To: design team
Subject: kick-off, mapping drone for rental

A rental firm hires survey equipment to site crews and needs a six-rotor mapping drone with a three-axis stabilised camera. Units pass from crew to crew, ride in vans and get landed badly. We plan 200 a year.

What it must do:
- Hover for one hour with the camera alone, and land with a sixth of the charge left.
- Lift 7 kg of other equipment in the camera's place. The firm's carriers have four M4 screws on 122 x 80 mm.
- Weigh 9.6 kg ready to fly, with camera and batteries.
- Run at 44.4 V on two of the firm's packs: 22.2 V, 22 Ah, 2.6 kg, 200 x 90 x 65 mm each, with AS150U plugs.
- Take off from a 2 m square pad.
- Pack into a van bay 700 x 700 mm and 500 mm high with nothing taken off. Crews set it up, pack it and change batteries without tools.
- In level hover, point the camera anywhere from the horizon to straight down, and turn it 130 degrees to either side. Hold the horizon while the aircraft banks 45 degrees.
- Hold position in a 10 m/s wind. Work in light rain, from -10 to 40 °C.
- Take a 2 g landing at full load on rough ground.
- Keep the other rotors powered if one rotor's circuit shorts.
- Carry a satellite receiver and compass good enough for mapping, with a clear view of the sky.

The depot must be able to replace blades, arms and legs with ordinary hex keys.

The maker is a machining and sheet-metal shop that also moulds and prints plastics. It has no autoclave, so it can't cure laminates of its own.

The designer's answer:

**What the loads come to**

The packs hold 2 × 22.2 V × 22 Ah = 977 Wh. I estimate 10.9 kg ready to fly, so at most 17.9 kg, or 176 N, with 7 kg aboard. Each rotor then lifts 18 N with the camera and 29 N at full load. I size the rotors for 53 N each: 318 N in all, 1.8 times the full weight. A 10 m/s wind on 0.2 m² adds only about 12 N sideways, so control and hard climbs use most of that reserve.

**Rotor circle: the pad against the van bay**

Hover power falls as the propellers grow. The 2 m pad would allow 666 mm propellers on a 667 mm radius. Arms that long, hung down for packing, need 496 mm below the arm plane; with 38 mm of body above, that is 534 mm in a 500 mm bay. Propellers of 457 mm would pack easily, but ideal power goes inversely with diameter, so they would need 17% more than 533 mm ones.

I take 533 mm propellers on a 566.5 mm radius. Neighbouring tips pass 33.5 mm apart, and the tips span 1,666 mm.

**Arms that hang down**

Plug-in arms would leave six loose pieces. Arms that swing sideways get in each other's way: the hinges are 215 mm apart, but each arm reaches 385 mm beyond its hinge. So the arms fold down beside the body. The pods then hang 5.5 mm above level ground. The two side arms stop at 85 degrees on rubber buffers against the legs.

Full thrust puts 53 N × 0.3515 m = 18.6 N m on the hinge. A plain locking pin with 0.05 mm of play, 20 mm from the hinge pin, would let the rotor move almost 1 mm. Instead, a knurled M32 x 1.5 collar draws two flat faces together. It comes off by hand after eight turns and slides along the tube. With contact about 10 mm above the tube's axis, the 3 mm hinge pin takes some 900 N in double shear, 64 MPa. The hinge halves are 7075 aluminium, turned and milled.

The arm is bought 25 x 23 mm carbon tube, since we can't cure our own. At its pin hole it sees about 43 MPa across the remaining section, even without help from the fitting bonded inside. The hole's edge sees at least three times that, to be compared with the supplier's strength figure.

**A skeleton inside a nylon skin**

With no autoclave, a one-piece carbon body is out. A load-bearing nylon body also fails. A 26.5 mm stub with a 22 mm bore has a second moment of 12,700 mm⁴; in damp nylon at about 1 GPa, full thrust would tilt it about 7 degrees over its 71 mm.

So metal carries the flight loads. Six milled root blocks stand between a 2 mm floor frame and a 3 mm hatch ring, both laser-cut. Each turns 25 N m into about 600 N at top and bottom. The rotomoulded PA6 shell is a 3 mm fairing, bedded on elastic sealant because it swells with moisture. The legs and battery box bolt to the frame through openings in the belly, so their screws clamp no nylon.

**Motors and blades**

Each propeller sits directly on an outer-rotor motor of 170 rpm/V, or 0.056 N m/A. Full thrust takes 1.25 N m at 5,500 rpm, against a peak of 1.45. Hover at full load takes 1.25 × 29.3/53 = 0.69 N m, against 0.73 continuous. That leaves only 5%, on an estimated weight and torque, so it isn't shown to be enough: the windings' temperature at 40 °C is to be worked out before release, and a larger motor fitted if they overheat. Air enters through the pod's floor, rises through the motor and leaves under the bell's skirt.

The blades must fold to pack, so each turns on a 6 mm post with a wave spring for friction. We need 1,200 of each hand a year, which justifies two injection moulds and glass-filled PA6.

**Packs below, sky view above**

The body is 66 mm deep and a pack 90 mm, so the packs stand side by side in a box underneath. Their middle lies 0.6 mm from the aircraft's centre. They slide out at the back past a low door with a spring plunger.

The box is one laser-cut blank of 1.2 mm 5052, folded, with its two front corners welded. The four payload points sit 9 mm inside the outer faces of its walls, where the floor is stiffest.

The receiver has its own tray under a nylon cover, which lets the signals through. The cover carries nothing.

**The camera's three axes**

Pan, roll and tilt meet at the camera's centre, so the motors mainly accelerate mass. Reaching 120 deg/s in 0.1 s takes about 21 rad/s². For 0.25 kg at 60 mm that is 0.019 N m in pan, against 0.06. For 0.2 kg at 50 mm it is 0.011 N m in roll, against 0.03.

The tilt motor hangs on one side. Left unbalanced, about 1,700 g·mm would take 0.017 N m from the roll motor all the time, so the ball's other cheek is brass. A lug in a groove ends each swing and protects the leads. At a few hundred a year, the hollow gimbal parts are sintered in PA12 without tooling.

**Legs**

Two splayed legs of 18 x 16 mm carbon tube carry skids of 12 x 8 mm tube. At 2 g a leg takes 176 N; 124 mm of sideways lever gives 22 N m at the socket's mouth, or 102 MPa. On level ground a buffer under each strut stands 0.4 mm clear and touches down before the skid can bend far. A knurled screw releases each leg.

**Power and leads**

The packs are in series. Hover takes an estimated 1,000 W, or 23 A, and full thrust about 116 A, through 150 A plugs and a 125 A main fuse. Each arm has its own 30 A fuse. If one rotor stops and its opposite is throttled back, the other four can still give 212 N against 176 N. That is only for a quick landing: 44 N each takes 1.04 N m, above the continuous 0.73.

An arm's wires pass 11.5 mm above the hinge pin, so folding draws out 11.5 × π/2 = 18 mm. Waves in the tube hold about twice that. The main feeds cross, so that their fields largely cancel at the compass.

**Building and mending it**

The root blocks are screwed to the frame, which is lowered through the hatch with the leg beam lying on it. Leg sockets and hatch ring follow, then the arms. Each arm lead is plugged into its open pod before the motor closes it. Electronics, cover, box, gimbal and legs come next, and propellers last.

A propeller comes off with two M3 screws. An arm comes off at its collar and hinge pin once its lead is unplugged under the cover; the pin's clip needs pliers.

**Check against the brief**

- One hour's hover: missed. 977 Wh × 5/6 ÷ 1,000 W is 49 minutes. At 9.6 kg it would be about 59, so weight must come off first.
- 9.6 kg: missed. The estimate is 10.9 kg; the metal skeleton and separate skin cost the weight. Both must be lightened, but at an estimated 0.4 kg each they can't yield the whole 1.3 kg; how much they can is to be worked out. Would the firm accept the rest, and the shorter flight?
- 7 kg payload: thrust is sufficient on paper, at 318 N against 176 N, but the motors' continuous torque isn't yet shown to be. The carriers' screws: met, with four M4 points on 122 x 80 mm. The blade shanks, which bend at full thrust, are to be tested.
- Packs and voltage: met, at 44.4 V.
- 2 m pad: met, at 1,666 mm.
- Van bay: met, within 610 x 550 x 440 mm with legs and blades on.
- No tools to set up, pack or change batteries: none is needed on paper. The six collars are knurled, since smooth ones could slip in wet hands; tightening them with wet hands is still to be tested. Eight turns each are also slow.
- Camera angles: pan, roll and tilt met, with 150, 85 and 100 degrees each way. A tilt stop at 90 could miss straight down: 0.2 mm of error at 13 mm radius costs about a degree, and holding against a 10 m/s wind from behind lifts the nose about 6. Together that takes 90 + 1 + 6 = 97 degrees. The camera's leads run along the tilt axis, so the longer swing only twists them. Near 104 degrees of pan, a leg stands in the middle of the picture; may crews turn the aircraft instead?
- Wind, rain and temperature: to be tested.
- 2 g landing on rough ground: to be tested. If one skid end takes a whole leg's load, 176 N × 0.1735 m puts 224 MPa in the skid. Tube of 12 x 10 mm would see about 350 MPa, and save only some 30 g.
- Short in one rotor's circuit: separate fuses are fitted; to be tested.
- Receiver and compass: clear view met, with only 2 mm of nylon cover above the receiver; mapping accuracy to be tested.
- Depot repairs with hex keys: met for blades and legs; missed for arms, whose hinge pin clip needs pliers. A shoulder screw with a hex socket must replace both. Its hold in the fork is to be worked out together with the fold's stop, where the hinge halves meet only at their corners.

Two more weak spots remain. With packs and full payload, the box floor sways an estimated 1.8 mm per g sideways. Its open rear must be braced, unless a fatigue sum clears the bends. The 5.5 mm under the folded pods also calls for fairly level ground, which a site may not offer. Longer struts must raise them; the van bay leaves about 60 mm of height for that. Neither change is in the model yet, and both points must be settled before release.

The model that follows doesn't have the lighter skeleton, the lighter skin or the hinge screws yet. All three hold up its release, and so do the weight, the flight time and the leg in the picture until the firm has answered.

design.py (build123d, millimetres) builds the pieces and their assembly, and ends with product, the parts list, where each made piece names the folder of its shop programs. Its other words: bodies: what moves as one, the first standing still; joins: how the copies of a body hold; joints: a tree, each at 0 in the pose drawn; stops: copies that meet at the end of a range; cables: drawn only; order: each copy with the way it comes from, and how far; show: about six seconds of the product at work; carries: the load of its use; yearly: how many are made in a year; spec: the ratings, loads, sizes and flows of such a product; drives: what moves each axis; tools: tool points with their payload; balances: it walks, flies, swims or balances. Part 1 of 3:

FILE: design.py
"""Folding six-rotor mapping drone with a three-axis ball camera."""
import functools
import math
from bisect import bisect

from build123d import *


# ---------------------------------------------------------------- layout; heights count from the plane of the arms
ARMS = 6
ARM_STEP = 360 / ARMS
ROTOR_R = 1133 / 2
PROP_R = 533 / 2
PROP_ANGLE = 92
ARM_Z = 401  # above the floor
BREAK = 0.5  # lead-ins and broken edges
CLEAR = {2: 2.4, 2.5: 2.9, 3: 3.4, 4: 4.5}  # clearance holes
PITCH = {2: 0.4, 2.5: 0.45, 3: 0.5, 4: 0.7}

# ---------------------------------------------------------------- shell and cover
BELLY_Z = -28
CROWN_Z, DOME_R = 38, 520
# (radius at the flats, height) from the belly up into the dome
HULL = [(96, BELLY_Z), (110, -25.5), (120, -19), (125, -10), (126, 0), (123, 11.5), (116, 21.5), (106, 27.1), (95, 29.3), (80, 31.8)]
HULL_FLAT = max(r for r, _ in HULL)
HULL_SWELL, HULL_SHOULDER = 0.095, 20  # of the corners over the flats; height from which they follow the dome
SKIN, COVER_SKIN = 3, 2
STUB_D, STUB_END, STUB_BLEND = 26.5, 197, 45
STUB_BORE, STUB_GAP, STUB_HOLE = 22, 0.5, 3.4  # gap and wide screw holes let the nylon grow along the arm
STUB_SCREW_R = 180
SEAM_FLAT, SEAM_CORNER, SEAM_GAP = 106, 41, 0.4
SEAM_STOCK, SEAM_DRAFT = 1, 3  # of the recess as it is moulded
HATCH_FLAT, COVER_RIM_FLAT, COVER_STOP_D = 94, 101, 6
LEDGE_Z, HATCH_RING_T, GASKET_T, GASKET_SQUEEZE = 17, 3, 3, 0.8
SEALANT_FLAT, SEALANT_W, SEALANT_T = 96.5, 8.5, 1.5  # inner edge, width and depth of the channel in the ledge
GASKET_Z = LEDGE_Z + HATCH_RING_T
COVER_Z = GASKET_Z + GASKET_T - GASKET_SQUEEZE
COVER_SCREW_R, COVER_SEAT_Z = 100, 25.5
CREASE = [(100, 23.5), (122, 19), (STUB_END, 19)]  # (radius, height) above which the wall runs together behind the seam
LAMP_Y, LAMP_HOLE = 121, 5.1

# ---------------------------------------------------------------- skeleton (floor frame, root blocks, hatch ring, leg beam) and socket block
FRAME_Z, FRAME_T, FRAME_FLAT, FRAME_HUB, FRAME_RIM, FRAME_SPOKE = BELLY_Z + 2.5, 2, 93, 18, 72, 13
FRAME_TOP = FRAME_Z + FRAME_T
ROOT_R, ROOT_L, ROOT_EYE, ROOT_FOOT, ROOT_HEAD, ROOT_BLEND = 88, 20, 26, 10, 16, 4.5
ROOT_NOTCH = 1.5  # round each block, in the ledge
FOOT_SCREW_R, FOOT_THREAD, RING_SCREW_R, RING_SCREW_Y = 94, 10, 101, 4.5
BELLY_HOLE, LEG_WAY, LEG_WAY_X = 10, (45, 41), 92  # the metal passes the nylon, so that no screw clamps it
BEAM_W, BEAM_T, BEAM_WINDOW, BEAM_CORNER, BEAM_SINK, BEAM_SLOT = 38, 8, (144, 23), 6, 3, 11
BEAM_TOP = FRAME_TOP + BEAM_T
PLUG_Y, PLUG_SCREW_X = 116, 16.5
PLUG_W, PLUG_T, PLUG_PITCH, PLUG_FLANGE, PLUG_IN, PLUG_L = 25, 15, 13, 2.5, 10.5, 22  # AS150U
PLUG_Z = BELLY_Z + 5.5  # sunk, so that the packs slide past
BLOCK_W, BLOCK_FRONT, BLOCK_REAR, BLOCK_CORNER, GLUE_GAP = 116, 105, 127, 4, 0.2
BLOCK_TOP = PLUG_Z + PLUG_IN

# ---------------------------------------------------------------- fold
FOLD_R = 215
HEAD_D = 29.5  # with its O-ring it passes under the collar's thread
SHOULDER = STUB_END + STUB_GAP - FOLD_R
ROOT_END, ROOT_D, ROOT_BORE, ROOT_FLOOR = ROOT_R - FOLD_R, 21.8, 19, -8
ROOT_NECK, ROOT_STEP = 17, -41  # thicker wall for the stub screws
GROOVE_X, GROOVE_W, GROOVE_D, CORD = 5.6, 2.2, 27.2, 1.5
PIN_D, PIN_HOLE, PIN_Z, PIN_HEAD, PIN_END = 3, 3.05, -10.5, (5, 1), 1.6
PIN_CLIP = (2.3, 6, 0.6)  # DIN 6799: groove, outside, thickness
NOSE_R, STEP_BACK, STEP_Z = 4.5, 4.6, 2
FORK_W, SLOT_W, TONGUE_W = 12, 7, 6.9
WAY_D, WAY_Z = 14.5, 1  # lined, it still passes an MR30 plug
SLEEVE_T, SLEEVE_L, POD_SLEEVE_L, PHASE_SLEEVE_L = 0.5, 7.5, 18.5, 3.5  # rubber linings of the cable ways
THREAD_D, THREAD_PITCH, THREAD_START = 32, 1.5, -5.5  # M32 x 1.5
FLANGE_END, SPIGOT_END, SPIGOT_D, SPIGOT_BORE, SPIGOT_FLOOR = 10, 45, 22.8, 20, 8
SPIGOT_NECK, SPIGOT_STEP = 17, 21  # thicker wall for the pin
DOWEL_X, DOWEL_D, DOWEL_L = 18, 2, 4  # ISO 8752
COLLAR_D, COLLAR_END, COLLAR_BORE, COLLAR_LIP = 36, 13, HEAD_D + 0.1, 25.4
COLLAR_KNURL = (36, 2, 0.5)  # straight grooves for wet hands: number, diameter of the cutter, depth
RELIEF_D, RELIEF_X, RELIEF_END = 32.5, -7, 3.5  # the relief also takes the hinge pin's head and clip
COLLAR_TRAVEL = 48
TUBE_D, TUBE_BORE, TUBE_L = 25, 23, 290

# ---------------------------------------------------------------- pod; x counts from the rotor's axis
POD_D, POD_BOTTOM, POD_TOP, POD_CHAMFER, RIM_ARC = 67, -12, 7, 0.6, 290
POD_BORE, POD_ROOM, POD_FLOOR, POD_SEAT = 65, 64, -10.5, 3
POD_SCREW_R, LOBE_R, POD_HEAD_Z = 27.5, 4.2, -5
SOCKET_D, SOCKET_TOP, SOCKET_FLAT, SOCKET_BLEND = 28, 15, 11, 6.5
TUBE_END = FOLD_R + FLANGE_END + TUBE_L - ROTOR_R
MOUTH = TUBE_END - 25
NECK_X, NECK_BLEND = -42.5, 7
TOP_SLOPE, LUG_SLOPE = 45, 30
LUG_W, LUG_BOTTOM = 14, -21.5
CLAMP_X, CLAMP_Z = (MOUTH + 5, MOUTH + 14), -18
SLIT_W, SAW_D, SAW_X, SAW_Z = 1, 40, MOUTH + 8, -28
KEY_X = MOUTH + 4.5
PASSAGE_Z = -3
ESC_D, ESC_SCREW_Y, ESC_TOP = 44, 15, -6
ESC_IN_X, ESC_OUT = 1, (8.5, -15)  # backs of its sockets for the arm lead and the phases
INLET_D, INLET_R, INLET_ANGLES = 7, 27, (70, 90, 110, 250, 270, 290)  # cooling air comes in from below
BUFFER_D, BUFFER_T, BUFFER_X = 12, 3, 26  # rubber feet under the side pods and the tees

# ---------------------------------------------------------------- motor
BASE_D, WEB_Z, RECESS_D = 64.9, 4.5, 48
TOWER_D, STATOR_SEAT_D, STATOR_Z, TOWER_TOP, TOWER_LAND = 23, 19.95, 12.5, 24, 13
AIR_R, AIR_D, AIR_ANGLES, PHASE_ANGLE = 18, 8, range(30, 360, 60), 210  # the phase leads share one of the air holes
SHAFT_D, BEARING_D, BEARING_W, BEARING_SPLIT = 6, 15, 5, 8.9  # 696
BEARING_Z = (WEB_Z, TOWER_TOP - BEARING_W)
JOURNAL_D = 5.98  # it slides through the inner rings, so that no press force crosses the balls
SHIM_T, PRELOAD_GAP = 0.5, 0.6  # under the lower bearing; room of the wave spring on the upper one
SLOTS, POLES = 24, 28
STATOR_D, STATOR_BORE, STACK, COIL_OVER = 55, 20, 9, 2.5
YOKE_R, COIL_R, STATOR_WINDOW = 15.5, 21, (12.6, 32, 2.4)  # radius, arc and width of six windows
MAGNET_BORE, MAGNET_H = 55.8, 11
MAGNET_Z = STATOR_Z + (STACK - MAGNET_H) / 2
LAND_D, LAND_H = 58.4, 1.5  # the magnets are bonded against it
BELL_D, BELL_BORE, BELL_BOTTOM, BELL_SEAM, BELL_TOP = 62, 59.4, 8, 27.5, 31
SKIRT_D, SKIRT_H = 64.5, 1.5
BELL_LINE_Z, BELL_LINE_W, BELL_LINE_DEPTH = 24.5, 0.8, 0.25
CAP_UNDER, CAP_NOSE_D, CAP_SKIN = 25.5, 8.5, 1.2
SPOKES, SPOKE_W, BAY_IN, BAY_OUT, BAY_CORNER = 6, 3, 14, 28.4, 3.2
PILOT_D, PILOT_TOP = 8, 35
CLIP_GROOVE, CLIP_D, CLIP_T, SHAFT_END = 5, 11, 0.7, 1.5  # DIN 6799
BOND_PLAY, LIGHT_PRESS, BEARING_PRESS = 0.06, 0.02, 0.01  # cap in its ring; shaft in the cap, spring pins; outer rings

# ---------------------------------------------------------------- propeller
HUB_L, HUB_W, HUB_DECK, HUB_TOP, BLOCK_L = 66, 22, 35.2, 41, 28
PLATE_L, PLATE_TOP, PLATE_CORNER = 70, 44, 9
PROP_SCREW_X, PIVOT_X, POST_D = 10, 23, 6
DRAIN_D, DRAIN_Z = 3, 38.5
DISH_X, DISH_L, DISH_W, DISH_DEPTH, DISH_CORNER = 13, 14, 12, 1.7, 3.5
POST_THREAD, POST_DRILL = 5, 6.5
WASHER_T, EYE_R, EYE_T, EYE_HOLE, TANG_END = 0.5, 8.8, 4.5, 6.2, 50
GATE_FLAT = 0.5  # on the back of the eye, so that the trimmed gate passes the hub's block
BLADE_Z = HUB_DECK + WASHER_T + EYE_T / 2
TRAILING_T, CAMBER = 0.8, 0.05  # the camber, a share of the chord
# (radius, leading edge, trailing edge, blade angle, thickness, drop); past the shank the angle washes out to the tip
BLADE = [(37, 7.5, -9.5, 0, 3, 0.5), (50, 10.5, -17, 11, 3.1, 0.8), (62, 14, -28, 14, 3.3, 1.6), (72, 16, -37, 14, 3.5, 2.2), (85, 15, -35, 14, 3.5, 2.4),
         (105, 13.5, -27, 13.5, 3.2, 2.6), (130, 12, -20, 12.5, 2.8, 2.6), (190, 9.5, -12, 10, 2, 2.4), (PROP_R, 8, -9.5, 8, 1.3, 2.1)]

# ---------------------------------------------------------------- landing gear; along a leg, z counts up from the skid
SKID_X, LEG_LEAN = 231, 21
SKID_D, SKID_BORE, SKID_L = 12, 8, 370
FOOT_D, FOOT_Y, FOOT_NECK, FOOT_EDGE, FOOT_TIP, FOOT_BORE = 24, 183, 16, 6, 9.5, 11.4
STRUT_D, STRUT_BORE, STRUT_L = 18, 16, 360
TEE_D, TEE_END, TEE_CHAMFER, TEE_SHOULDER, TEE_HOLE = 19, -7.5, 3, 19, 12.1
TEE_SPIGOT, TEE_TOP, TEE_BORE, TEE_FLOOR = 15.8, 44, 11, 12
LEG_SOCKET_D, LEG_SOCKET_L = 25, 32
LEG_SOCKET_BORE, LEG_HEAD_D, LEG_HEAD, LEG_LIP_D = 18.1, 40, -2, 14  # from the strut's end
LEG_PIN_Z, LEG_SCREW_SPOTS, LEG_THREAD, LEG_DRILL = -18, ((78, 6), (85, 14)), 8, 9.5  # the screws lie on the side that the splay pulls
LEG_L = TEE_SHOULDER + STRUT_L

# ---------------------------------------------------------------- battery box
BOX_W, BOX_FRONT, BOX_REAR, BOX_BOTTOM = 140, -106, 100.5, -122
SHEET, BEND_R, SHEET_GAP, CORNER_GAP = 1.2, 1.2, 0.3, 0.5
BOX_SCREW_X, BOX_SCREW_Y, TAB_W, TAB_END = 77, 40, 26, 84
WALL_FRONT = BOX_FRONT + SHEET + CORNER_GAP
BRACE_SCREW_Y, BRACE_END, BRACE_CUT = -26, -20, (12, 40)  # the front tabs run on, tapering, to the front wall and brace the box sideways
BOX_TABS = [(WALL_FRONT, BRACE_END), (BOX_SCREW_Y - TAB_W / 2, BOX_SCREW_Y + TAB_W / 2)]
CLINCH_HOLE, CLINCH_SHANK, CLINCH_M4, STANDOFF_L = 4.2, 0.9, 7.1, 6
BOX_TOP = FRAME_TOP - STANDOFF_L  # it hangs on steel standoffs, clear of the belly
PAYLOAD_X = 61  # four M4 hard points beside the walls, under the box's own screws
VENT_Y, VENT_Z, VENT_L, VENT_W = range(-75, 76, 25), -73, 60, 14
DOOR_Y, DOOR_T = BOX_REAR + SHEET_GAP, 2
HINGE_OFF, EAR_R, EAR_TOP, EAR_CORNER, HINGE_D, HINGE_HOLE = 10, 7, -102, 5, 4, 4.3
HINGE_Y, HINGE_Z = DOOR_Y + HINGE_OFF, BOX_BOTTOM - HINGE_OFF
DOOR_PLAY, PIVOT_SHOULDER, FLANGE_TIP = 0.7, 3.5, 10
DOOR_W = BOX_W - 2 * (SHEET + DOOR_PLAY)
DOOR_TOP, DOOR_LIP, POST_FOOT, POST_TOP, POST_BLEND = -95, HINGE_Z - 15, 32, -42, 3
LATCH_W, LATCH_Y, LATCH_END, LATCH_R = 22, 116, 123, 5
LATCH_HOLE, LATCH_PIN, LATCH_IN, LATCH_TRAVEL, LATCH_BODY, LATCH_KNOB = 7, 5, 5, 6, (9, 10), (16, 6)  # a spring plunger
PACK_W, PACK_L, PACK_H, PACK_GAP, LEAD_Z = 65, 200, 90, 4.4, -66
PACK_X = (PACK_W + PACK_GAP) / 2
LEAD_OFFSET, LEAD_BEND, LEAD_LOOP_Y = 19, 19, 158  # a pack's leads: where they leave it, and radius and centre of their loop
LOOP_W, LOOP_OUT, LOOP_H, LOOP_T, LOOP_Z = 36, 18, 12, 1.2, 28  # a pack's pull loop, above its underside
RUNNER, RUNNER_PITCH, WALL_STRIP, WALL_STRIP_Z = (8, 190, 2), 38, (8, 190, 1), (-110, -38)  # they leave a pack about 1 mm of play each way
FRONT_PAD, DOOR_PAD, PAD_Z, PAD_SQUEEZE = (124, 12, 6), (124, 12, 2), -108, 0.3
PACK_FRONT = BOX_FRONT + SHEET + (1 - PAD_SQUEEZE) * FRONT_PAD[2]
PACK_Y = PACK_FRONT + PACK_L / 2
DIVIDER, DIVIDER_Y, DIVIDER_TAB, DIVIDER_PITCH = (128, 28, 3), 32, 14, 80
ANTENNA, ANTENNA_TOP, ANTENNA_SCREW_Z, ANTENNA_POST = (12, 92, 3), -104, (-109, -121), 4
ANTENNA_X = BOX_W / 2 - SHEET + ANTENNA_POST
FEEDER_D, FEEDER_X, FEEDER_Y, FEEDER_HOLE = 1.8, 74, 71, 6  # an antenna's lead, and its way through the belly

# ---------------------------------------------------------------- gimbal; sizes count from the camera's centre
GIMBAL_Y, GIMBAL_Z = -45, -250
DAMPER_X, DAMPER_Y, DAMPER_HOLE, DAMPER_GAP, DAMPER_EAR = 41, 28, 6, 8.7, 11
MOUNT_X, MOUNT_Y, PLATE_T = 28, 10, 1.5
CATCH_Y, CATCH_L, CATCH_HOLE, CATCH_WASHER = 25, 14, 7.2, (3.2, 9, 0.8)  # anti-drop pins, which touch nothing in flight
UPPER_Z = BOX_BOTTOM + SHEET - STANDOFF_L - PLATE_T - GIMBAL_Z
LOWER_Z = UPPER_Z - DAMPER_GAP - PLATE_T
LEAD_D, LEAD_HOLE, KEYHOLE_D = 3, 14, 6  # the gimbal lead, the holes that pass its plugs, and the ways behind the motors
PAN_D, PAN_SQUARE, PAN_CORNER, PAN_SHOULDER, PAN_SEAM, PAN_BOTTOM = 43, 43, 9, 98, 86, 65
PAN_MOTOR, SMALL_MOTOR = (35, 18, 11), (24, 15, 7)  # diameter, length, radius of the screws
PAN_FACE, PAN_ROOM, BOARD_LEDGE, PAN_SCREW = 94, 37, 101, 16
BULKHEAD, CAP_T, CAP_SPIGOT, JOINT_GAP, CHANNEL_D = 2, 1.5, 1.5, 0.6, 4.5
BARREL_D, BARREL_ROOM = 30, 26
PAN_SWING, ROLL_SWING, TILT_SWING = 150, 85, 100
STOP_ARC, STOP_H, STOP_SKIN, STOP_PLAY = 30, 2, 1, 0.3  # a lug in an arc groove ends each swing
YAW_Z, YAW_Y, YAW_BEND, YAW_SECTION = 70, 72, 32, (14, 9)
ROLL_FACE, ROLL_BACK, ROLL_HUB = 66, 77.5, 42
ROLL_Y, ROLL_X, ROLL_BEND, ROLL_SECTION = 46.5, -54.5, 35.5, (18, 8)
TILT_FACE, TILT_BACK = -50, -59
BALL_R, BAND_R, BAND_W, BAND_FOOT, BOSS_D, BALL_LINE = 32.5, 31.5, 26, 15, 22, 0.6
BALL_ROOM, CHEEK_X, CHEEK_OPEN, CHEEK_SPIGOT, CHEEK_BORE = 30, 24, 38, 3, 33
LENS_D, LENS_SEAT, LENS_FRONT, LENS_OPEN, GLASS_D, GLASS_T, LENS_WINDOW = 45, -22.5, -26.5, 40, 24, 1.5, 22
GLASS_SEAT, HOOD_D = 0.5, 40
MODULE_Y, MODULE_SCREW_Z = 6, 15.5

# ---------------------------------------------------------------- avionics
BOARD_R, BOARD_T, BOARD_POST = 62, 1.6, 12
BOARD_Z = FRAME_Z + BOARD_POST
BOARD_TOP = BOARD_Z + BOARD_T
BOARD_SCREW_X, BOARD_SCREW_Y, BOARD_NOTCH = 39, 22.5, (12, -35.5)
ARM_SOCKET_R, ARM_SOCKET, ARM_PLUG_L = 54, (13, 12, 5.2), 11  # MR30
ARM_PIN_R, ARM_PIN_PITCH, ARM_PIN_HOLE, FEED_HOLE = 52.5, 3.5, 1.9, 4.4
FEED_X, FEED_Y, CONTROL_Y, RADIO_PLUG_Y, GIMBAL_PLUG_Y = 7, 50, 31, -24, -31.5
PILLAR_L, UPPER_PILLAR_L, PAD_T = 12, 18, 3
TRAY_Z = BOARD_TOP + PILLAR_L
UPPER_TRAY_Z = TRAY_Z + PLATE_T + UPPER_PILLAR_L
TRAY_W, TRAY_L, TRAY_SLOT_X = 90, 56, 36
CONTROLLER, CONTROLLER_Y = (55, 38, 14), 2
CONTROL_PORT, PACK_PORT, LAMP_PORT = 0, -17, 17  # sockets along its back
RADIO, RADIO_Y, RADIO_PORT = (50, 26, 12), -76, 21  # on the floor frame, which spreads its heat
FUSE, FUSE_Y, FUSE_SCREW_X, FUSE_STUD_X, FUSE_EAR = (46, 18, 14), 79, 28, 15, 2  # MIDI, studs 30 apart
FUSE_Z = FRAME_Z + STANDOFF_L
PLUG_GRIP = 0.04
GNSS_D, GNSS_H = 50, 12

UP, DOWN = (Align.CENTER, Align.CENTER, Align.MIN), (Align.CENTER, Align.CENTER, Align.MAX)
SIDES = (-1, 1)


# ================================================================ helpers
def tan(angle):
    return math.tan(math.radians(angle))


def polar(r, angle):
    return r * math.cos(math.radians(angle)), r * math.sin(math.radians(angle))


def corners(x, y):
    return [(-x, -y), (x, -y), (x, y), (-x, y)]


def aim(point, direction):
    return Location(Plane(point, z_dir=direction))


def outline(points, plane=Plane.XY):
    with BuildSketch(plane) as sketch:
        with BuildLine():
            Polyline(*points, close=True)
        make_face()
    return sketch.sketch


def half_section(outside, inside=None, along="Z"):
    """Half the section of a turned piece, from its outer and inner line as (radius, place on the axis)."""
    inside = inside or [(0, outside[0][1]), (0, outside[-1][1])]
    points = [*outside, *inside[::-1]]
    return outline(points, Plane.XZ) if along == "Z" else outline([(h, r) for r, h in points])


def rod(d, start, end, along="Z", at=(0, 0)):
    """A cylinder between two places on an axis; at gives the other two coordinates."""
    i = "XYZ".index(along)
    origin, way = [*at[:i], min(start, end), *at[i:]], [float(k == i) for k in range(3)]
    return Solid.make_cylinder(d / 2, abs(end - start), Plane(origin, z_dir=way))


def sector(inner, outer, start, end, arc):
    """A piece of a ring about z, between two radii and two heights, centred on +x."""
    with BuildPart() as piece:
        revolve(Rot(0, 0, -arc / 2) * half_section([(outer, start), (outer, end)], [(inner, start), (inner, end)]), Axis.Z, arc)
    return piece.part


def hexagon(flat, z=0):
    """The hatch's six-sided outline, offset to this radius at the flats."""
    with BuildSketch(Plane.XY.offset(z)) as sketch:
        RegularPolygon(flat, ARMS, major_radius=False)
        fillet(sketch.vertices(), SEAM_CORNER + flat - SEAM_FLAT)
    return sketch.sketch


def fair(rows, x):
    """The row at x, on curves through the given rows that never overshoot them."""
    rates = [[(v - u) / (b[0] - a[0]) for u, v in zip(a, b)] for a, b in zip(rows, rows[1:])]
    slopes = [rates[0], *([2 * p * q / (p + q) if p * q > 0 else 0 for p, q in zip(a, b)] for a, b in zip(rates, rates[1:])), rates[-1]]
    k = min(max(bisect([row[0] for row in rows], x) - 1, 0), len(rows) - 2)
    h = rows[k + 1][0] - rows[k][0]
    t = (x - rows[k][0]) / h
    return [(1 + 2 * t) * (1 - t) ** 2 * a + t * (1 - t) ** 2 * h * p + t * t * (3 - 2 * t) * b + t * t * (t - 1) * h * q
            for a, b, p, q in zip(rows[k], rows[k + 1], slopes[k], slopes[k + 1])]


# ================================================================ places
HUB = Pos(0, 0, ARM_Z)
ARM_TURNS = [Rot(0, 0, ARM_STEP * k) for k in range(ARMS)]
FOLDS = [HUB * turn * Pos(FOLD_R, 0, 0) for turn in ARM_TURNS]
PODS = [HUB * turn * Pos(ROTOR_R, 0, 0) for turn in ARM_TURNS]
HANDS = [(-1) ** k for k in range(ARMS)]  # 1 turns anticlockwise, seen from above
PROPS = [pod * Rot(0, 0, hand * PROP_ANGLE) for pod, hand in zip(PODS, HANDS)]
PIVOTS = [prop * Rot(0, 0, half) * Pos(PIVOT_X, 0, 0) for prop in PROPS for half in (0, 180)]
LEGS = [Rot(0, 0, turn) * Pos(SKID_X, 0, FOOT_D / 2) * Rot(0, -LEG_LEAN, 0) for turn in (180, 0)]
LEG_TOPS = [leg * Pos(0, 0, LEG_L) for leg in LEGS]
GIMBAL = HUB * Pos(0, GIMBAL_Y, GIMBAL_Z)
PAN = GIMBAL * Pos(0, 0, PAN_FACE) * Rot(180, 0, 0) * Rot(0, 0, -90)  # each gimbal motor's lead lies toward its +x
ROLL = GIMBAL * Location(Plane((0, ROLL_FACE, 0), x_dir=(0, 0, 1), z_dir=(0, -1, 0)))
TILT = GIMBAL * Location(Plane((TILT_FACE, 0, 0), x_dir=(0, 1, 0), z_dir=(1, 0, 0)))
FLIP = Rot(180, 0, 0)
COVER_SCREWS = [polar(COVER_SCREW_R, ARM_STEP * (k + 0.5)) for k in range(ARMS)]
POD_SCREWS = [polar(POD_SCREW_R, 45 + 90 * k) for k in range(4)]
LEG_SCREWS = [(side * x, way * y) for side in SIDES for x, y in LEG_SCREW_SPOTS for way in SIDES]
BOX_SCREWS = corners(BOX_SCREW_X, BOX_SCREW_Y) + [(side * BOX_SCREW_X, BRACE_SCREW_Y) for side in SIDES]
BOARD_SCREWS = corners(BOARD_SCREW_X, BOARD_SCREW_Y)
FUSE_SCREWS = [(side * FUSE_SCREW_X, FUSE_Y) for side in SIDES]
FOOT_SCREWS = [polar(FOOT_SCREW_R, ARM_STEP * k) for k in range(ARMS)]
RING_SCREWS = [tuple((turn * Pos(RING_SCREW_R, side * RING_SCREW_Y)).position)[:2] for turn in ARM_TURNS for side in SIDES]
FEEDER_HOLES = [(side * FEEDER_X, FEEDER_Y) for side in SIDES]
BELLY_HOLES = [(BELLY_HOLE, BOX_SCREWS + [at for k, at in enumerate(FOOT_SCREWS) if k % 3]), (FEEDER_HOLE, FEEDER_HOLES), (LEAD_HOLE, [(0, GIMBAL_Y)])]
PAYLOAD_POINTS = corners(PAYLOAD_X, BOX_SCREW_Y)
CATCHES = corners(MOUNT_X, CATCH_Y)
LEG_SOCKET_SCREWS = [(x, y) for x, y in LEG_SCREWS if x > 0]
PLUG_SCREWS = [(side * PACK_X + way * PLUG_SCREW_X, PLUG_Y) for side in SIDES for way in SIDES]
STUB_SCREWS = [turn * aim((STUB_SCREW_R, side * STUB_D / 2, 0), (0, side, 0)) for turn in ARM_TURNS for side in SIDES]
BACK_ANGLES, FRONT_ANGLES = (60, 180, 300), (30, 150, 270)  # screws of a gimbal motor's stator and rotor


def local(place, frame):
    return frame.inverse() * place


# ================================================================ shell
def hull_ring(flat, z):
    """A six-sided ring of the body; high up, its corners drop to follow the dome."""
    swell = HULL_SWELL * min(max((flat - HULL[-1][0] if z > 0 else flat) / 22, 0), 1)
    points = []
    for angle in (ARM_STEP * (i / 8 - 0.5) for i in range(9)):
        r = flat * (1 + swell * math.cos(math.radians(3 * angle)) ** 3)
        points.append(Vector(*polar(r, angle), z - min(max(z / HULL_SHOULDER, 0), 1) * (r * r - flat * flat) / (2 * DOME_R)))
    side = Edge.make_spline(points, [Vector(*polar(1, 90 + way * ARM_STEP / 2)) for way in SIDES])
    return Wire([side.rotate(Axis.Z, ARM_STEP * k) for k in range(ARMS)])


@functools.cache
def hull(wall=0):
    """The six-sided lens of the centre body, or the room inside a wall."""
    line = Edge.make_spline([Vector(r, z) for r, z in HULL])
    rows = [(line.position_at(i / 16), line.tangent_at(i / 16)) for i in range(17)]
    return Solid.make_loft([hull_ring(point.X - wall * way.Y, point.Y + wall * way.X) for point, way in rows])


@functools.cache
def fuselage(wall=0):
    """The hull with its six stubs and the recess for the cover, or the room inside a wall."""
    with BuildPart() as recess:
        extrude(hexagon(SEAM_FLAT - SEAM_STOCK + wall, LEDGE_Z - wall), 20, taper=-SEAM_DRAFT)
        if wall:
            fillet(recess.edges().group_by(Axis.Z)[0], wall)
    with BuildPart() as body:
        add(hull(wall))
        add([turn * rod(STUB_D - 2 * wall, SEAM_FLAT, STUB_END - wall, "X") for turn in ARM_TURNS])
        fillet([e for e in body.edges().filter_by(GeomType.BSPLINE) if e.bounding_box().diagonal < 2 * STUB_D and abs(e.center().Z) < STUB_D], STUB_BLEND + wall)
        add(recess.part, mode=Mode.SUBTRACT)
        if wall:
            revolve(half_section([*CREASE, (STUB_END, CROWN_Z)]), Axis.Z, mode=Mode.SUBTRACT)
    return body.part


def block_plan(gap=0, beyond=0):
    """The socket block from above, or its notch in the shell."""
    with BuildSketch() as plan:
        with Locations((0, BLOCK_FRONT - gap)):
            RectangleRounded(BLOCK_W + 2 * gap, BLOCK_REAR - BLOCK_FRONT + beyond, BLOCK_CORNER + gap, align=(Align.CENTER, Align.MIN))
    return plan.sketch


def ledge_notches():
    """Where the root blocks pass the ledge."""
    with BuildSketch() as notches:
        with PolarLocations(ROOT_R + ROOT_L / 2, ARMS):
            RectangleRounded(ROOT_L + 2 * ROOT_NOTCH, ROOT_EYE + 2 * ROOT_NOTCH, 4.2)
    return notches.sketch


def sealant_channel():
    """It keeps the sealant under the hatch ring thick enough to stay rain-tight as the shell swells."""
    with BuildSketch() as channel:
        add(hexagon(SEALANT_FLAT + SEALANT_W))
        add(hexagon(SEALANT_FLAT), mode=Mode.SUBTRACT)
    return channel.sketch


def leg_ways():
    """Where the leg sockets pass the belly."""
    with BuildSketch() as ways:
        with GridLocations(2 * LEG_WAY_X, 0, 2, 1):
            SlotOverall(*LEG_WAY)
    return ways.sketch


def make_shell():
    outside, room = fuselage(), fuselage(SKIN)
    with BuildPart() as shell:
        add(outside)
        add(room, mode=Mode.SUBTRACT)
        extrude(hexagon(SEAM_FLAT, LEDGE_Z), CROWN_Z - LEDGE_Z, mode=Mode.SUBTRACT)  # the recess, cut to the cover's size
        extrude(hexagon(HATCH_FLAT, FRAME_Z), CROWN_Z - FRAME_Z, mode=Mode.SUBTRACT)  # hatch, and the floor frame's seat under it
        extrude(Plane.XY.offset(LEDGE_Z) * ledge_notches(), -SKIN - 1, mode=Mode.SUBTRACT)
        extrude(Plane.XY.offset(LEDGE_Z) * sealant_channel(), -SEALANT_T, mode=Mode.SUBTRACT)
        add([turn * rod(STUB_BORE, HULL_FLAT, STUB_END, "X") for turn in ARM_TURNS], mode=Mode.SUBTRACT)
        add([place * rod(STUB_HOLE, -SKIN, 1) for place in STUB_SCREWS], mode=Mode.SUBTRACT)
        # belly and rear
        add([rod(d, BELLY_Z - 1, BEAM_TOP, at=at) for d, spots in BELLY_HOLES for at in spots], mode=Mode.SUBTRACT)
        extrude(Plane.XY.offset(BELLY_Z - 1) * leg_ways(), 2 * SKIN + 1, mode=Mode.SUBTRACT)
        extrude(Plane.XY.offset(BLOCK_TOP + GLUE_GAP) * block_plan(GLUE_GAP, 20), -20, mode=Mode.SUBTRACT)
        add(rod(LAMP_HOLE, LAMP_Y, STUB_END, "Y"), mode=Mode.SUBTRACT)
    return shell.part


def make_floor_frame():  # a six-spoked wheel: its rim takes the arms' pull, and carries box and legs
    with BuildSketch() as windows:
        Circle(FRAME_RIM)
        Circle(FRAME_HUB, mode=Mode.SUBTRACT)
        with PolarLocations(FRAME_RIM, ARMS, ARM_STEP / 2):
            Rectangle(2 * FRAME_RIM, FRAME_SPOKE, mode=Mode.SUBTRACT)
        with Locations((0, GIMBAL_Y)):
            Circle((LEAD_HOLE + FRAME_SPOKE) / 2, mode=Mode.SUBTRACT)
        fillet(windows.vertices(), 3)
    with BuildPart() as frame:
        with BuildSketch(Plane.XY.offset(FRAME_Z)):
            add(hexagon(FRAME_FLAT))
            add(windows.sketch, mode=Mode.SUBTRACT)
            for d, spots in ((CLINCH_M4, BOX_SCREWS), (CLINCH_HOLE, BOARD_SCREWS + FUSE_SCREWS), (CLEAR[4], FOOT_SCREWS), (CLEAR[3], LEG_SCREWS), (LEAD_HOLE, [(0, GIMBAL_Y)])):
                with Locations(*spots):
                    Circle(d / 2, mode=Mode.SUBTRACT)
        extrude(amount=FRAME_T)
    return frame.part


def root_block_face():
    """A root block as (across, height): an eye on a post from floor frame to hatch ring."""
    with BuildSketch() as face:
        Circle(ROOT_EYE / 2)
        Rectangle(ROOT_FOOT, -FRAME_TOP, align=(Align.CENTER, Align.MAX))
        Rectangle(ROOT_HEAD, LEDGE_Z, align=(Align.CENTER, Align.MIN))
        fillet([v for v in face.vertices() if FRAME_TOP + 1 < v.Y < LEDGE_Z - 1 and abs(v.Y) > 1], ROOT_BLEND)
    return face.sketch


def make_root_block():  # turns an arm's 25 N m into 600 N between floor frame and hatch ring
    with BuildPart() as block:
        extrude(Plane.YZ.offset(ROOT_R) * root_block_face(), ROOT_L, dir=(1, 0, 0))
        with Locations(Pos(ROOT_R + ROOT_L, 0, 0) * Rot(0, 90, 0)):
            CounterSinkHole(STUB_BORE / 2, STUB_BORE / 2 + BREAK, counter_sink_angle=90)
        add([rod(4, FRAME_TOP, FRAME_TOP + FOOT_THREAD, at=(FOOT_SCREW_R, 0)), rod(3.3, FRAME_TOP, 0, at=(FOOT_SCREW_R, 0))], mode=Mode.SUBTRACT)
        add([rod(3, 0, LEDGE_Z, at=(RING_SCREW_R, side * RING_SCREW_Y)) for side in SIDES], mode=Mode.SUBTRACT)
    return block.part


def beam_plan():
    """It runs out to the frame's edge, forked round the side blocks' feet."""
    with BuildSketch() as plan:
        add(hexagon(FRAME_FLAT))
        Rectangle(2 * HULL_FLAT, BEAM_W, mode=Mode.INTERSECT)
        RectangleRounded(*BEAM_WINDOW, BEAM_CORNER, mode=Mode.SUBTRACT)
        with GridLocations(2 * ROOT_R + ROOT_L, 0, 2, 1):
            SlotCenterToCenter(ROOT_L, BEAM_SLOT, mode=Mode.SUBTRACT)
    return plan.sketch


def make_leg_beam():  # carries the splayed legs' bending across the floor, and backs each socket's heel
    with BuildPart() as beam:
        extrude(beam_plan(), BEAM_T)
        with Locations(*[(*at, BEAM_T) for at in LEG_SCREWS]):
            CounterBoreHole(CLEAR[3] / 2, 3, BEAM_SINK)
    return beam.part


def hatch_band():
    with BuildSketch() as band:
        add(hexagon(SEAM_FLAT - SEAM_GAP))
        Circle(HATCH_FLAT, mode=Mode.SUBTRACT)
    return band.sketch


def make_hatch_ring():  # screwed to the root blocks, it takes the arms' thrust round the hatch and holds the cover
    with BuildPart() as ring:
        extrude(hatch_band(), HATCH_RING_T)
        add([rod(2.5, 0, HATCH_RING_T, at=at) for at in COVER_SCREWS], mode=Mode.SUBTRACT)
        with Locations(*[(*at, HATCH_RING_T) for at in RING_SCREWS]):
            CounterSinkHole(CLEAR[3] / 2, 3.4, counter_sink_angle=90)
    return ring.part


def make_socket_block():  # carries the battery sockets and takes the door's latch pin
    sockets = [(side * PACK_X, PLUG_Y) for side in SIDES]
    with BuildPart() as block:
        extrude(Plane.XY.offset(BELLY_Z) * block_plan(), BLOCK_TOP - BELLY_Z)
        with BuildSketch(Plane.XY.offset(BELLY_Z)):
            with Locations(*sockets):
                RectangleRounded(2 * PLUG_SCREW_X + 8.6, PLUG_T + 3.1, 4.3)
        extrude(amount=PLUG_Z - BELLY_Z, mode=Mode.SUBTRACT)
        with Locations(*[(*at, PLUG_Z) for at in sockets]):
            Box(PLUG_W + 0.4, PLUG_T + 0.4, PLUG_IN, align=UP, mode=Mode.SUBTRACT)
        add([rod(2.3, PLUG_Z, BLOCK_TOP, at=at) for at in PLUG_SCREWS], mode=Mode.SUBTRACT)
        with Locations(Pos(0, LATCH_Y, BELLY_Z) * FLIP):
            CounterSinkHole(LATCH_PIN / 2 + GLUE_GAP, LATCH_PIN / 2 + 1, LATCH_IN + 2, 90)
    return block.part


def make_cover():
    with BuildPart() as room:
        extrude(hexagon(COVER_RIM_FLAT, COVER_Z - 1), 30)
        with Locations((0, 0, CROWN_Z - DOME_R)):
            Sphere(DOME_R - COVER_SKIN, rotation=(0, 90, 0), mode=Mode.INTERSECT)
        add([rod(9, 0, 50, at=at) for at in COVER_SCREWS], mode=Mode.SUBTRACT)
    with BuildSketch(Plane.XY.offset(GASKET_Z - 1)) as lip:  # stiffens the rim and centres it in the hatch
        Circle(HATCH_FLAT - SEAM_GAP)
        Circle(HATCH_FLAT - SEAM_GAP - COVER_SKIN, mode=Mode.SUBTRACT)
    with BuildPart() as cover:
        extrude(hexagon(SEAM_FLAT - SEAM_GAP, COVER_Z), 30)
        add(room.part, mode=Mode.SUBTRACT)
        extrude(lip.sketch, 30)
        add([rod(COVER_STOP_D, GASKET_Z, COVER_Z, at=at) for at in COVER_SCREWS])  # stops that set the gasket's squeeze
        with Locations((0, 0, CROWN_Z - DOME_R)):
            Sphere(DOME_R, rotation=(0, 90, 0), mode=Mode.INTERSECT)
        add([hole for at in COVER_SCREWS for hole in (rod(CLEAR[2.5], 0, 50, at=at), rod(5.2, COVER_SEAT_Z, 50, at=at))], mode=Mode.SUBTRACT)
    return cover.part


def make_cover_gasket():  # soft closed-cell foam
    with BuildPart() as gasket:
        with BuildSketch():
            add(hatch_band())
            with Locations(*COVER_SCREWS):
                Circle((COVER_STOP_D + SEAM_GAP) / 2, mode=Mode.SUBTRACT)
        extrude(amount=GASKET_T)
    return gasket.part


# ================================================================ arm
ROOT_OUTSIDE = [(ROOT_D / 2 - BREAK, ROOT_END), (ROOT_D / 2, ROOT_END + BREAK), (ROOT_D / 2, SHOULDER), (THREAD_D / 2 - 1, SHOULDER), (THREAD_D / 2, SHOULDER + 1),
                (THREAD_D / 2, THREAD_START - 1), (HEAD_D / 2, THREAD_START), (HEAD_D / 2, NOSE_R)]
ROOT_INSIDE = [(ROOT_BORE / 2, ROOT_END), (ROOT_BORE / 2, ROOT_STEP), (ROOT_NECK / 2, ROOT_STEP), (ROOT_NECK / 2, ROOT_FLOOR), (0, ROOT_FLOOR), (0, NOSE_R)]
FITTING_OUTSIDE = [(HEAD_D / 2, -NOSE_R), (HEAD_D / 2, FLANGE_END - BREAK), (HEAD_D / 2 - BREAK, FLANGE_END),
                   (SPIGOT_D / 2, FLANGE_END), (SPIGOT_D / 2, SPIGOT_END - BREAK), (SPIGOT_D / 2 - BREAK, SPIGOT_END)]
FITTING_INSIDE = [(0, -NOSE_R), (0, SPIGOT_FLOOR), (SPIGOT_NECK / 2, SPIGOT_FLOOR), (SPIGOT_NECK / 2, SPIGOT_STEP), (SPIGOT_BORE / 2, SPIGOT_STEP), (SPIGOT_BORE / 2, SPIGOT_END)]
COLLAR_OUTSIDE = [(COLLAR_D / 2, SHOULDER), (COLLAR_D / 2, COLLAR_END - 1), (COLLAR_D / 2 - 1, COLLAR_END)]
COLLAR_INSIDE = [(RELIEF_D / 2, SHOULDER), (THREAD_D / 2, SHOULDER + 0.25), (THREAD_D / 2, RELIEF_X), (RELIEF_D / 2, RELIEF_X), (RELIEF_D / 2, RELIEF_END),
                 (COLLAR_BORE / 2 + 0.4, RELIEF_END), (COLLAR_BORE / 2, RELIEF_END + 1), (COLLAR_BORE / 2, FLANGE_END), (COLLAR_LIP / 2, FLANGE_END), (COLLAR_LIP / 2, COLLAR_END)]


def knuckle(way):
    """Side view of a hinge half that faces way along the arm: abutment above, round-nosed lug below."""
    far, low = way * ROOT_END, -COLLAR_D
    with BuildSketch(Plane.XZ) as head:
        Polygon((far, low), (-way * STEP_BACK, low), (-way * STEP_BACK, STEP_Z), (0, STEP_Z), (0, -low), (far, -low), align=None)
    with BuildSketch(Plane.XZ) as lug:
        with Locations((-way * NOSE_R, PIN_Z)):
            SlotCenterToCenter(2 * NOSE_R, 2 * NOSE_R)
    return head.sketch, lug.sketch


def make_root_fitting():
    head, lug = knuckle(1)
    with BuildPart() as root:
        extrude(head, COLLAR_D, both=True)
        extrude(lug, TONGUE_W / 2, both=True)
        revolve(half_section(ROOT_OUTSIDE, ROOT_INSIDE, "X"), Axis.X, mode=Mode.INTERSECT)
        add(rod(WAY_D, ROOT_FLOOR, NOSE_R, "X", (0, WAY_Z)), mode=Mode.SUBTRACT)
        add(rod(PIN_HOLE, -FORK_W, FORK_W, "Y", (0, PIN_Z)), mode=Mode.SUBTRACT)
        add(rod(2.5, -ROOT_D, ROOT_D, "Y", (STUB_SCREW_R - FOLD_R, 0)), mode=Mode.SUBTRACT)
    return root.part


def make_arm_fitting():
    head, lug = knuckle(-1)
    with BuildPart() as fitting:
        extrude(lug, FORK_W / 2, both=True)
        extrude(lug, SLOT_W / 2, both=True, mode=Mode.SUBTRACT)
        extrude(head, COLLAR_D, both=True)
        revolve(half_section(FITTING_OUTSIDE, FITTING_INSIDE, "X"), Axis.X, mode=Mode.INTERSECT)
        groove = [(COLLAR_D / 2, GROOVE_X), (COLLAR_D / 2, GROOVE_X + GROOVE_W)], [(GROOVE_D / 2, GROOVE_X), (GROOVE_D / 2, GROOVE_X + GROOVE_W)]
        revolve(half_section(*groove, "X"), Axis.X, mode=Mode.SUBTRACT)
        add(rod(WAY_D, -NOSE_R, SPIGOT_FLOOR, "X", (0, WAY_Z)), mode=Mode.SUBTRACT)
        add(rod(PIN_HOLE, -FORK_W, FORK_W, "Y", (0, PIN_Z)), mode=Mode.SUBTRACT)
        add(rod(DOWEL_D, -TUBE_D, 0, at=(DOWEL_X, 0)), mode=Mode.SUBTRACT)
    return fitting.part


def make_collar():  # a union nut: it screws onto the root, and its lip draws the arm's abutment tight
    count, d, depth = COLLAR_KNURL
    groove = rod(d, SHOULDER - 1, COLLAR_END + 1, "X", ((COLLAR_D + d) / 2 - depth, 0))
    with BuildPart() as collar:
        revolve(half_section(COLLAR_OUTSIDE, COLLAR_INSIDE, "X"), Axis.X)
        add([Rot(360 / count * i, 0, 0) * groove for i in range(count)], mode=Mode.SUBTRACT)
    return collar.part


def make_arm_tube():
    with BuildPart() as tube:
        add(rod(TUBE_D, 0, TUBE_L, "X"))
        add(rod(TUBE_BORE, 0, TUBE_L, "X"), mode=Mode.SUBTRACT)
        add(rod(DOWEL_D + 0.1, -TUBE_D, 0, at=(DOWEL_X - FLANGE_END, 0)), mode=Mode.SUBTRACT)
        add(rod(2.6, 0, TUBE_D, at=(TUBE_L + KEY_X - TUBE_END, 0)), mode=Mode.SUBTRACT)
    return tube.part


def pod_plan():
    with BuildSketch() as plan:
        Circle(POD_D / 2)
        Rectangle(-MOUTH, SOCKET_D, align=(Align.MAX, Align.CENTER))
        fillet(plan.vertices().filter_by_position(Axis.X, NECK_X, 0), NECK_BLEND)
    return plan.sketch


def pod_pocket():
    """The room for the speed controller, between four screw lobes."""
    with BuildSketch() as pocket:
        Circle(POD_ROOM / 2)
        with PolarLocations(POD_SCREW_R + POD_D / 4, 4, 45):
            SlotCenterToCenter(POD_D / 2, 2 * LOBE_R, mode=Mode.SUBTRACT)
        fillet([v for v in pocket.vertices() if abs(math.hypot(v.X, v.Y) - POD_ROOM / 2) < 0.01 and abs(v.Y) > 1], LOBE_R - 1)
    return pocket.sketch


def socket_section():
    """The tube socket seen from its mouth: flat on top, clamp lug below."""
    with BuildSketch() as section:
        Circle(SOCKET_D / 2)
        flank = polar(SOCKET_D / 2, 50)
        Polygon(flank, (SOCKET_FLAT / 2, SOCKET_TOP), (-SOCKET_FLAT / 2, SOCKET_TOP), (-flank[0], flank[1]), align=None)
        Rectangle(LUG_W, -LUG_BOTTOM, align=(Align.CENTER, Align.MAX))
        fillet(section.vertices().filter_by_position(Axis.Y, LUG_BOTTOM + 1, -1), SOCKET_BLEND)
        fillet(section.vertices().group_by(Axis.Y)[0], 1.5)
    return section.sketch


TOP_KNEE = NECK_X - (SOCKET_TOP - POD_TOP) / tan(TOP_SLOPE)
LUG_KNEE = NECK_X - (POD_BOTTOM - LUG_BOTTOM) / tan(LUG_SLOPE)


def make_pod():
    side_view = [(MOUTH, LUG_BOTTOM), (LUG_KNEE, LUG_BOTTOM), (NECK_X, POD_BOTTOM), (NECK_X, POD_TOP), (TOP_KNEE, SOCKET_TOP), (MOUTH, SOCKET_TOP)]
    with BuildPart() as pod:
        extrude(Plane.YZ.offset(MOUTH) * socket_section(), NECK_X - MOUTH, dir=(1, 0, 0))
        extrude(outline(side_view, Plane.XZ), SOCKET_D, both=True, mode=Mode.INTERSECT)
        with BuildSketch(Plane.XY.offset(POD_BOTTOM)):
            add(pod_plan())
            split(bisect_by=Plane.YZ.offset(NECK_X))
        extrude(amount=POD_TOP - POD_BOTTOM)
        extrude(Plane.XY.offset(POD_FLOOR) * pod_pocket(), POD_TOP - POD_FLOOR, dir=(0, 0, 1), mode=Mode.SUBTRACT)
        add(rod(POD_BORE, POD_SEAT, POD_TOP), mode=Mode.SUBTRACT)
        rim = [(POD_D / 2 + 1, POD_TOP - POD_CHAMFER - 1), (POD_D / 2 + 1, POD_TOP), (POD_D / 2 - POD_CHAMFER, POD_TOP)]
        revolve(Rot(0, 0, -RIM_ARC / 2) * outline(rim, Plane.XZ), Axis.Z, RIM_ARC, mode=Mode.SUBTRACT)
        add([rod(INLET_D, POD_BOTTOM, POD_FLOOR, at=polar(INLET_R, angle)) for angle in INLET_ANGLES], mode=Mode.SUBTRACT)
        add([hole for at in POD_SCREWS for hole in (rod(CLEAR[3], POD_BOTTOM, POD_SEAT, at=at), rod(6, POD_BOTTOM, POD_HEAD_Z, at=at))], mode=Mode.SUBTRACT)
        add([rod(CLEAR[2.5], POD_BOTTOM, POD_FLOOR, at=(0, side * ESC_SCREW_Y)) for side in SIDES], mode=Mode.SUBTRACT)
        # tube seat, cable passage, locating screw and clamp
        add([rod(TUBE_D, MOUTH, TUBE_END, "X"), rod(WAY_D, TUBE_END, -ESC_D / 2, "X", (0, PASSAGE_Z))], mode=Mode.SUBTRACT)
        add(rod(2.5, 0, SOCKET_TOP, at=(KEY_X, 0)), mode=Mode.SUBTRACT)
        add([hole for x in CLAMP_X for hole in (rod(CLEAR[3], 0, LUG_W, "Y", (x, CLAMP_Z)), rod(3, -LUG_W, 0, "Y", (x, CLAMP_Z)))], mode=Mode.SUBTRACT)
        with BuildSketch(Plane.XZ):
            with Locations((SAW_X - SAW_D / 2, SAW_Z)):
                SlotCenterToCenter(SAW_D, SAW_D)
        extrude(amount=SLIT_W / 2, both=True, mode=Mode.SUBTRACT)
    return pod.part


ESC_SOCKETS = [Pos(ESC_IN_X, 0, ESC_TOP) * Rot(0, 0, 180), Pos(*ESC_OUT, ESC_TOP) * Rot(0, 0, 90)]
ESC_PLUGS = [socket * Pos(ARM_SOCKET[0], 0, ARM_SOCKET[2] / 2) for socket in ESC_SOCKETS]


def make_speed_controller():
    with BuildPart() as esc:
        add(rod(ESC_D, POD_FLOOR, ESC_TOP))  # heat spreader and potted board
        add([socket * make_arm_socket() for socket in ESC_SOCKETS])
        with Locations((-7, 12, ESC_TOP)), GridLocations(6, 5, 3, 2):
            Box(5, 4, 0.8, align=UP)  # three half bridges
        add(rod(6.3, -11, 1, "X", (-13, ESC_TOP + 2.8)))  # link capacitor
        add([rod(2.5, POD_FLOOR, POD_FLOOR + 4, at=(0, side * ESC_SCREW_Y)) for side in SIDES], mode=Mode.SUBTRACT)
    return esc.part


# ================================================================ motor
BEARING_SEAT = BEARING_D - BEARING_PRESS
BASE_OUTSIDE = [(BASE_D / 2 - BREAK, POD_SEAT), (BASE_D / 2, POD_SEAT + BREAK), (BASE_D / 2, POD_TOP), (TOWER_D / 2, POD_TOP), (TOWER_D / 2, STATOR_Z),
                (STATOR_SEAT_D / 2, STATOR_Z), (STATOR_SEAT_D / 2, TOWER_TOP - BREAK), (STATOR_SEAT_D / 2 - BREAK, TOWER_TOP)]
BASE_INSIDE = [(RECESS_D / 2, POD_SEAT), (RECESS_D / 2, WEB_Z), (BEARING_D / 2 + BREAK, WEB_Z), (BEARING_SEAT / 2, WEB_Z + BREAK), (BEARING_SEAT / 2, WEB_Z + BEARING_W),
               (TOWER_LAND / 2, WEB_Z + BEARING_W), (TOWER_LAND / 2, BEARING_Z[1]), (BEARING_SEAT / 2, BEARING_Z[1]), (BEARING_SEAT / 2, TOWER_TOP - BREAK), (BEARING_D / 2 + BREAK, TOWER_TOP)]
RING_OUTSIDE = [(SKIRT_D / 2, BELL_BOTTOM), (SKIRT_D / 2, BELL_BOTTOM + SKIRT_H), (BELL_D / 2, BELL_BOTTOM + SKIRT_H + (SKIRT_D - BELL_D) / 2),
                (BELL_D / 2, BELL_SEAM - BREAK), (BELL_D / 2 - BREAK, BELL_SEAM)]

LAND_Z, NOSE_Z, CAP_BORE = MAGNET_Z + MAGNET_H, TOWER_TOP + PRELOAD_GAP, JOURNAL_D - LIGHT_PRESS
RING_INSIDE = [(BELL_BORE / 2 + BREAK, BELL_BOTTOM), (BELL_BORE / 2, BELL_BOTTOM + BREAK), (BELL_BORE / 2, LAND_Z), (LAND_D / 2, LAND_Z),
               (LAND_D / 2, LAND_Z + LAND_H), (BELL_BORE / 2, LAND_Z + LAND_H), (BELL_BORE / 2, BELL_SEAM)]
CAP_OUTSIDE = [(CAP_NOSE_D / 2, NOSE_Z), (CAP_NOSE_D / 2, CAP_UNDER), (BELL_BORE / 2 - 0.3, CAP_UNDER), ((BELL_BORE - BOND_PLAY) / 2, CAP_UNDER + 0.3),
               ((BELL_BORE - BOND_PLAY) / 2, BELL_SEAM), (BELL_D / 2, BELL_SEAM), (BELL_D / 2, BELL_TOP - 1), (BELL_D / 2 - 1, BELL_TOP)]
CAP_INSIDE = [(CAP_BORE / 2, NOSE_Z), (CAP_BORE / 2, BELL_TOP - BREAK), (SHAFT_D / 2 + BREAK, BELL_TOP)]
SHAFT_OUTSIDE = [(JOURNAL_D / 2 - BREAK, SHAFT_END), (JOURNAL_D / 2, SHAFT_END + BREAK), (JOURNAL_D / 2, BELL_TOP), (PILOT_D / 2 - 0.025, BELL_TOP), (PILOT_D / 2 - 0.025, PILOT_TOP - BREAK),
                 (PILOT_D / 2 - BREAK, PILOT_TOP), (SHAFT_D / 2, PILOT_TOP), (SHAFT_D / 2, PLATE_TOP - BREAK), (SHAFT_D / 2 - BREAK, PLATE_TOP)]
CLIP_Z = WEB_Z - SHIM_T - CLIP_T


def make_motor_base():  # the land between its seats holds each bearing's outer ring
    with BuildPart() as base:
        revolve(half_section(BASE_OUTSIDE, BASE_INSIDE), Axis.Z)
        add([rod(3, POD_SEAT, POD_TOP, at=at) for at in POD_SCREWS], mode=Mode.SUBTRACT)
        add([rod(AIR_D, POD_SEAT, POD_TOP, at=polar(AIR_R, angle)) for angle in AIR_ANGLES], mode=Mode.SUBTRACT)
    return base.part


def make_stator():  # 68 g of laminations, and 48 g of copper in coils that it half fills
    radius, arc, width = STATOR_WINDOW
    with BuildSketch() as window:
        SlotArc(Edge.make_circle(radius, end_angle=arc), width)
    with BuildPart() as stator:
        with BuildSketch():
            Circle(STATOR_D / 2)
            Circle(STATOR_D / 2 - 1.2, mode=Mode.SUBTRACT)
            with PolarLocations(STATOR_D / 2, SLOTS, 180 / SLOTS):
                Rectangle(4, 1.6, mode=Mode.SUBTRACT)
            with PolarLocations(STATOR_D / 2 - 7, SLOTS):
                Rectangle(13, 2)
            Circle(YOKE_R)
            Circle(STATOR_BORE / 2, mode=Mode.SUBTRACT)
            with PolarLocations(0, SPOKES):
                add(window.sketch, mode=Mode.SUBTRACT)
        extrude(amount=STACK)
        with BuildSketch(Plane.XY.offset(-COIL_OVER)):
            with PolarLocations(COIL_R, SLOTS):
                Trapezoid(5.8, 9, 84, rotation=90)
        extrude(amount=STACK + 2 * COIL_OVER)
    return stator.part


def make_magnet_set():
    with BuildPart() as magnets:
        add(make_ring(MAGNET_BORE, BELL_BORE - 0.1, MAGNET_H))
        with Locations((0, 0, 1)), PolarLocations(MAGNET_BORE / 2, POLES):
            Box(8, 1.3, MAGNET_H, align=UP, mode=Mode.SUBTRACT)
    return magnets.part


def make_rotor_ring():
    with BuildPart() as ring:
        revolve(half_section(RING_OUTSIDE, RING_INSIDE), Axis.Z)
        with Locations((0, 0, BELL_LINE_Z)):
            add(make_ring(BELL_D - 2 * BELL_LINE_DEPTH, SKIRT_D, BELL_LINE_W), mode=Mode.SUBTRACT)
    return ring.part


def bell_bay():
    """One of the pockets between the bell's spokes."""
    with BuildSketch() as bays:
        Circle(BAY_OUT)
        Circle(BAY_IN, mode=Mode.SUBTRACT)
        with PolarLocations(BAY_OUT, SPOKES):
            Rectangle(2 * BAY_OUT, SPOKE_W, mode=Mode.SUBTRACT)
        fillet(bays.vertices(), BAY_CORNER)
    return bays.faces().sort_by(Axis.Y)[-1]


def make_bell_cap():  # its spokes are a fan: air drawn up through pod and stator leaves under the skirt
    bay = bell_bay()
    with BuildPart() as cap:
        revolve(half_section(CAP_OUTSIDE, CAP_INSIDE), Axis.Z)
        with BuildSketch(Plane.XY.offset(CAP_UNDER)):
            with PolarLocations(0, SPOKES):
                add(bay)
        extrude(amount=BELL_TOP - CAP_SKIN - CAP_UNDER, mode=Mode.SUBTRACT)
        add([rod(3, CAP_UNDER, BELL_TOP, at=(side * PROP_SCREW_X, 0)) for side in SIDES], mode=Mode.SUBTRACT)
    return cap.part


def make_motor_shaft():
    with BuildPart() as shaft:
        revolve(half_section(SHAFT_OUTSIDE), Axis.Z)
        with Locations((0, 0, CLIP_Z - 0.05)):
            add(make_ring(CLIP_GROOVE, PILOT_D, CLIP_T + 0.05), mode=Mode.SUBTRACT)
    return shaft.part


# ================================================================ propeller
def hub_plan():
    with BuildSketch() as plan:
        SlotOverall(HUB_L, HUB_W)
    return plan.sketch


def plate_plan():
    with BuildSketch() as plan:
        RectangleRounded(PLATE_L, HUB_W, PLATE_CORNER)
    return plan.sketch


def make_hub():
    with BuildPart() as hub:
        extrude(Plane.XY.offset(BELL_TOP) * hub_plan(), HUB_DECK - BELL_TOP)
        with Locations((0, 0, HUB_DECK)):
            Box(BLOCK_L, HUB_W, HUB_TOP - HUB_DECK, align=UP)
        add([rod(PILOT_D, BELL_TOP, HUB_TOP), *(rod(CLEAR[3], BELL_TOP, HUB_TOP, at=(side * PROP_SCREW_X, 0)) for side in SIDES)], mode=Mode.SUBTRACT)
        with Locations(*[Pos(side * PIVOT_X, 0, BELL_TOP) * FLIP for side in SIDES]):
            CounterSinkHole(CLEAR[3] / 2, 3.4, counter_sink_angle=90)
        add(rod(DRAIN_D, -HUB_W, HUB_W, "Y", (0, DRAIN_Z)), mode=Mode.SUBTRACT)  # drains the pilot bore
    return hub.part


def make_hub_plate():
    with BuildPart() as plate:
        extrude(Plane.XY.offset(HUB_TOP) * plate_plan(), PLATE_TOP - HUB_TOP)
        chamfer(plate.edges().group_by(Axis.Z)[-1], BREAK)
        add([rod(POST_D, HUB_DECK, HUB_TOP, at=(side * PIVOT_X, 0)) for side in SIDES])
        with BuildSketch(Plane.XY.offset(PLATE_TOP)):
            with GridLocations(2 * DISH_X, 0, 2, 1):
                RectangleRounded(DISH_L, DISH_W, DISH_CORNER)
        extrude(amount=-DISH_DEPTH, mode=Mode.SUBTRACT)
        add([rod(SHAFT_D + 0.2, HUB_TOP, PLATE_TOP), *(rod(CLEAR[3], HUB_TOP, PLATE_TOP, at=(side * PROP_SCREW_X, 0)) for side in SIDES)], mode=Mode.SUBTRACT)
        add([hole for side in SIDES for hole in (rod(3, HUB_DECK, HUB_DECK + POST_THREAD, at=(side * PIVOT_X, 0)), rod(2.5, HUB_DECK, HUB_DECK + POST_DRILL, at=(side * PIVOT_X, 0)))], mode=Mode.SUBTRACT)
    return plate.part


def blade_rows():
    first = BLADE[0][0]
    return [fair(BLADE, first + (PROP_R - first) * i / 47) for i in range(48)]


def mean_line(lead, trail, angle, drop, s):
    """The middle of a section's thickness as (y, z), at a share s of the chord."""
    y = lead + s * (trail - lead)
    return y, y * tan(angle) - drop + 4 * CAMBER * (lead - trail) * s * (1 - s)
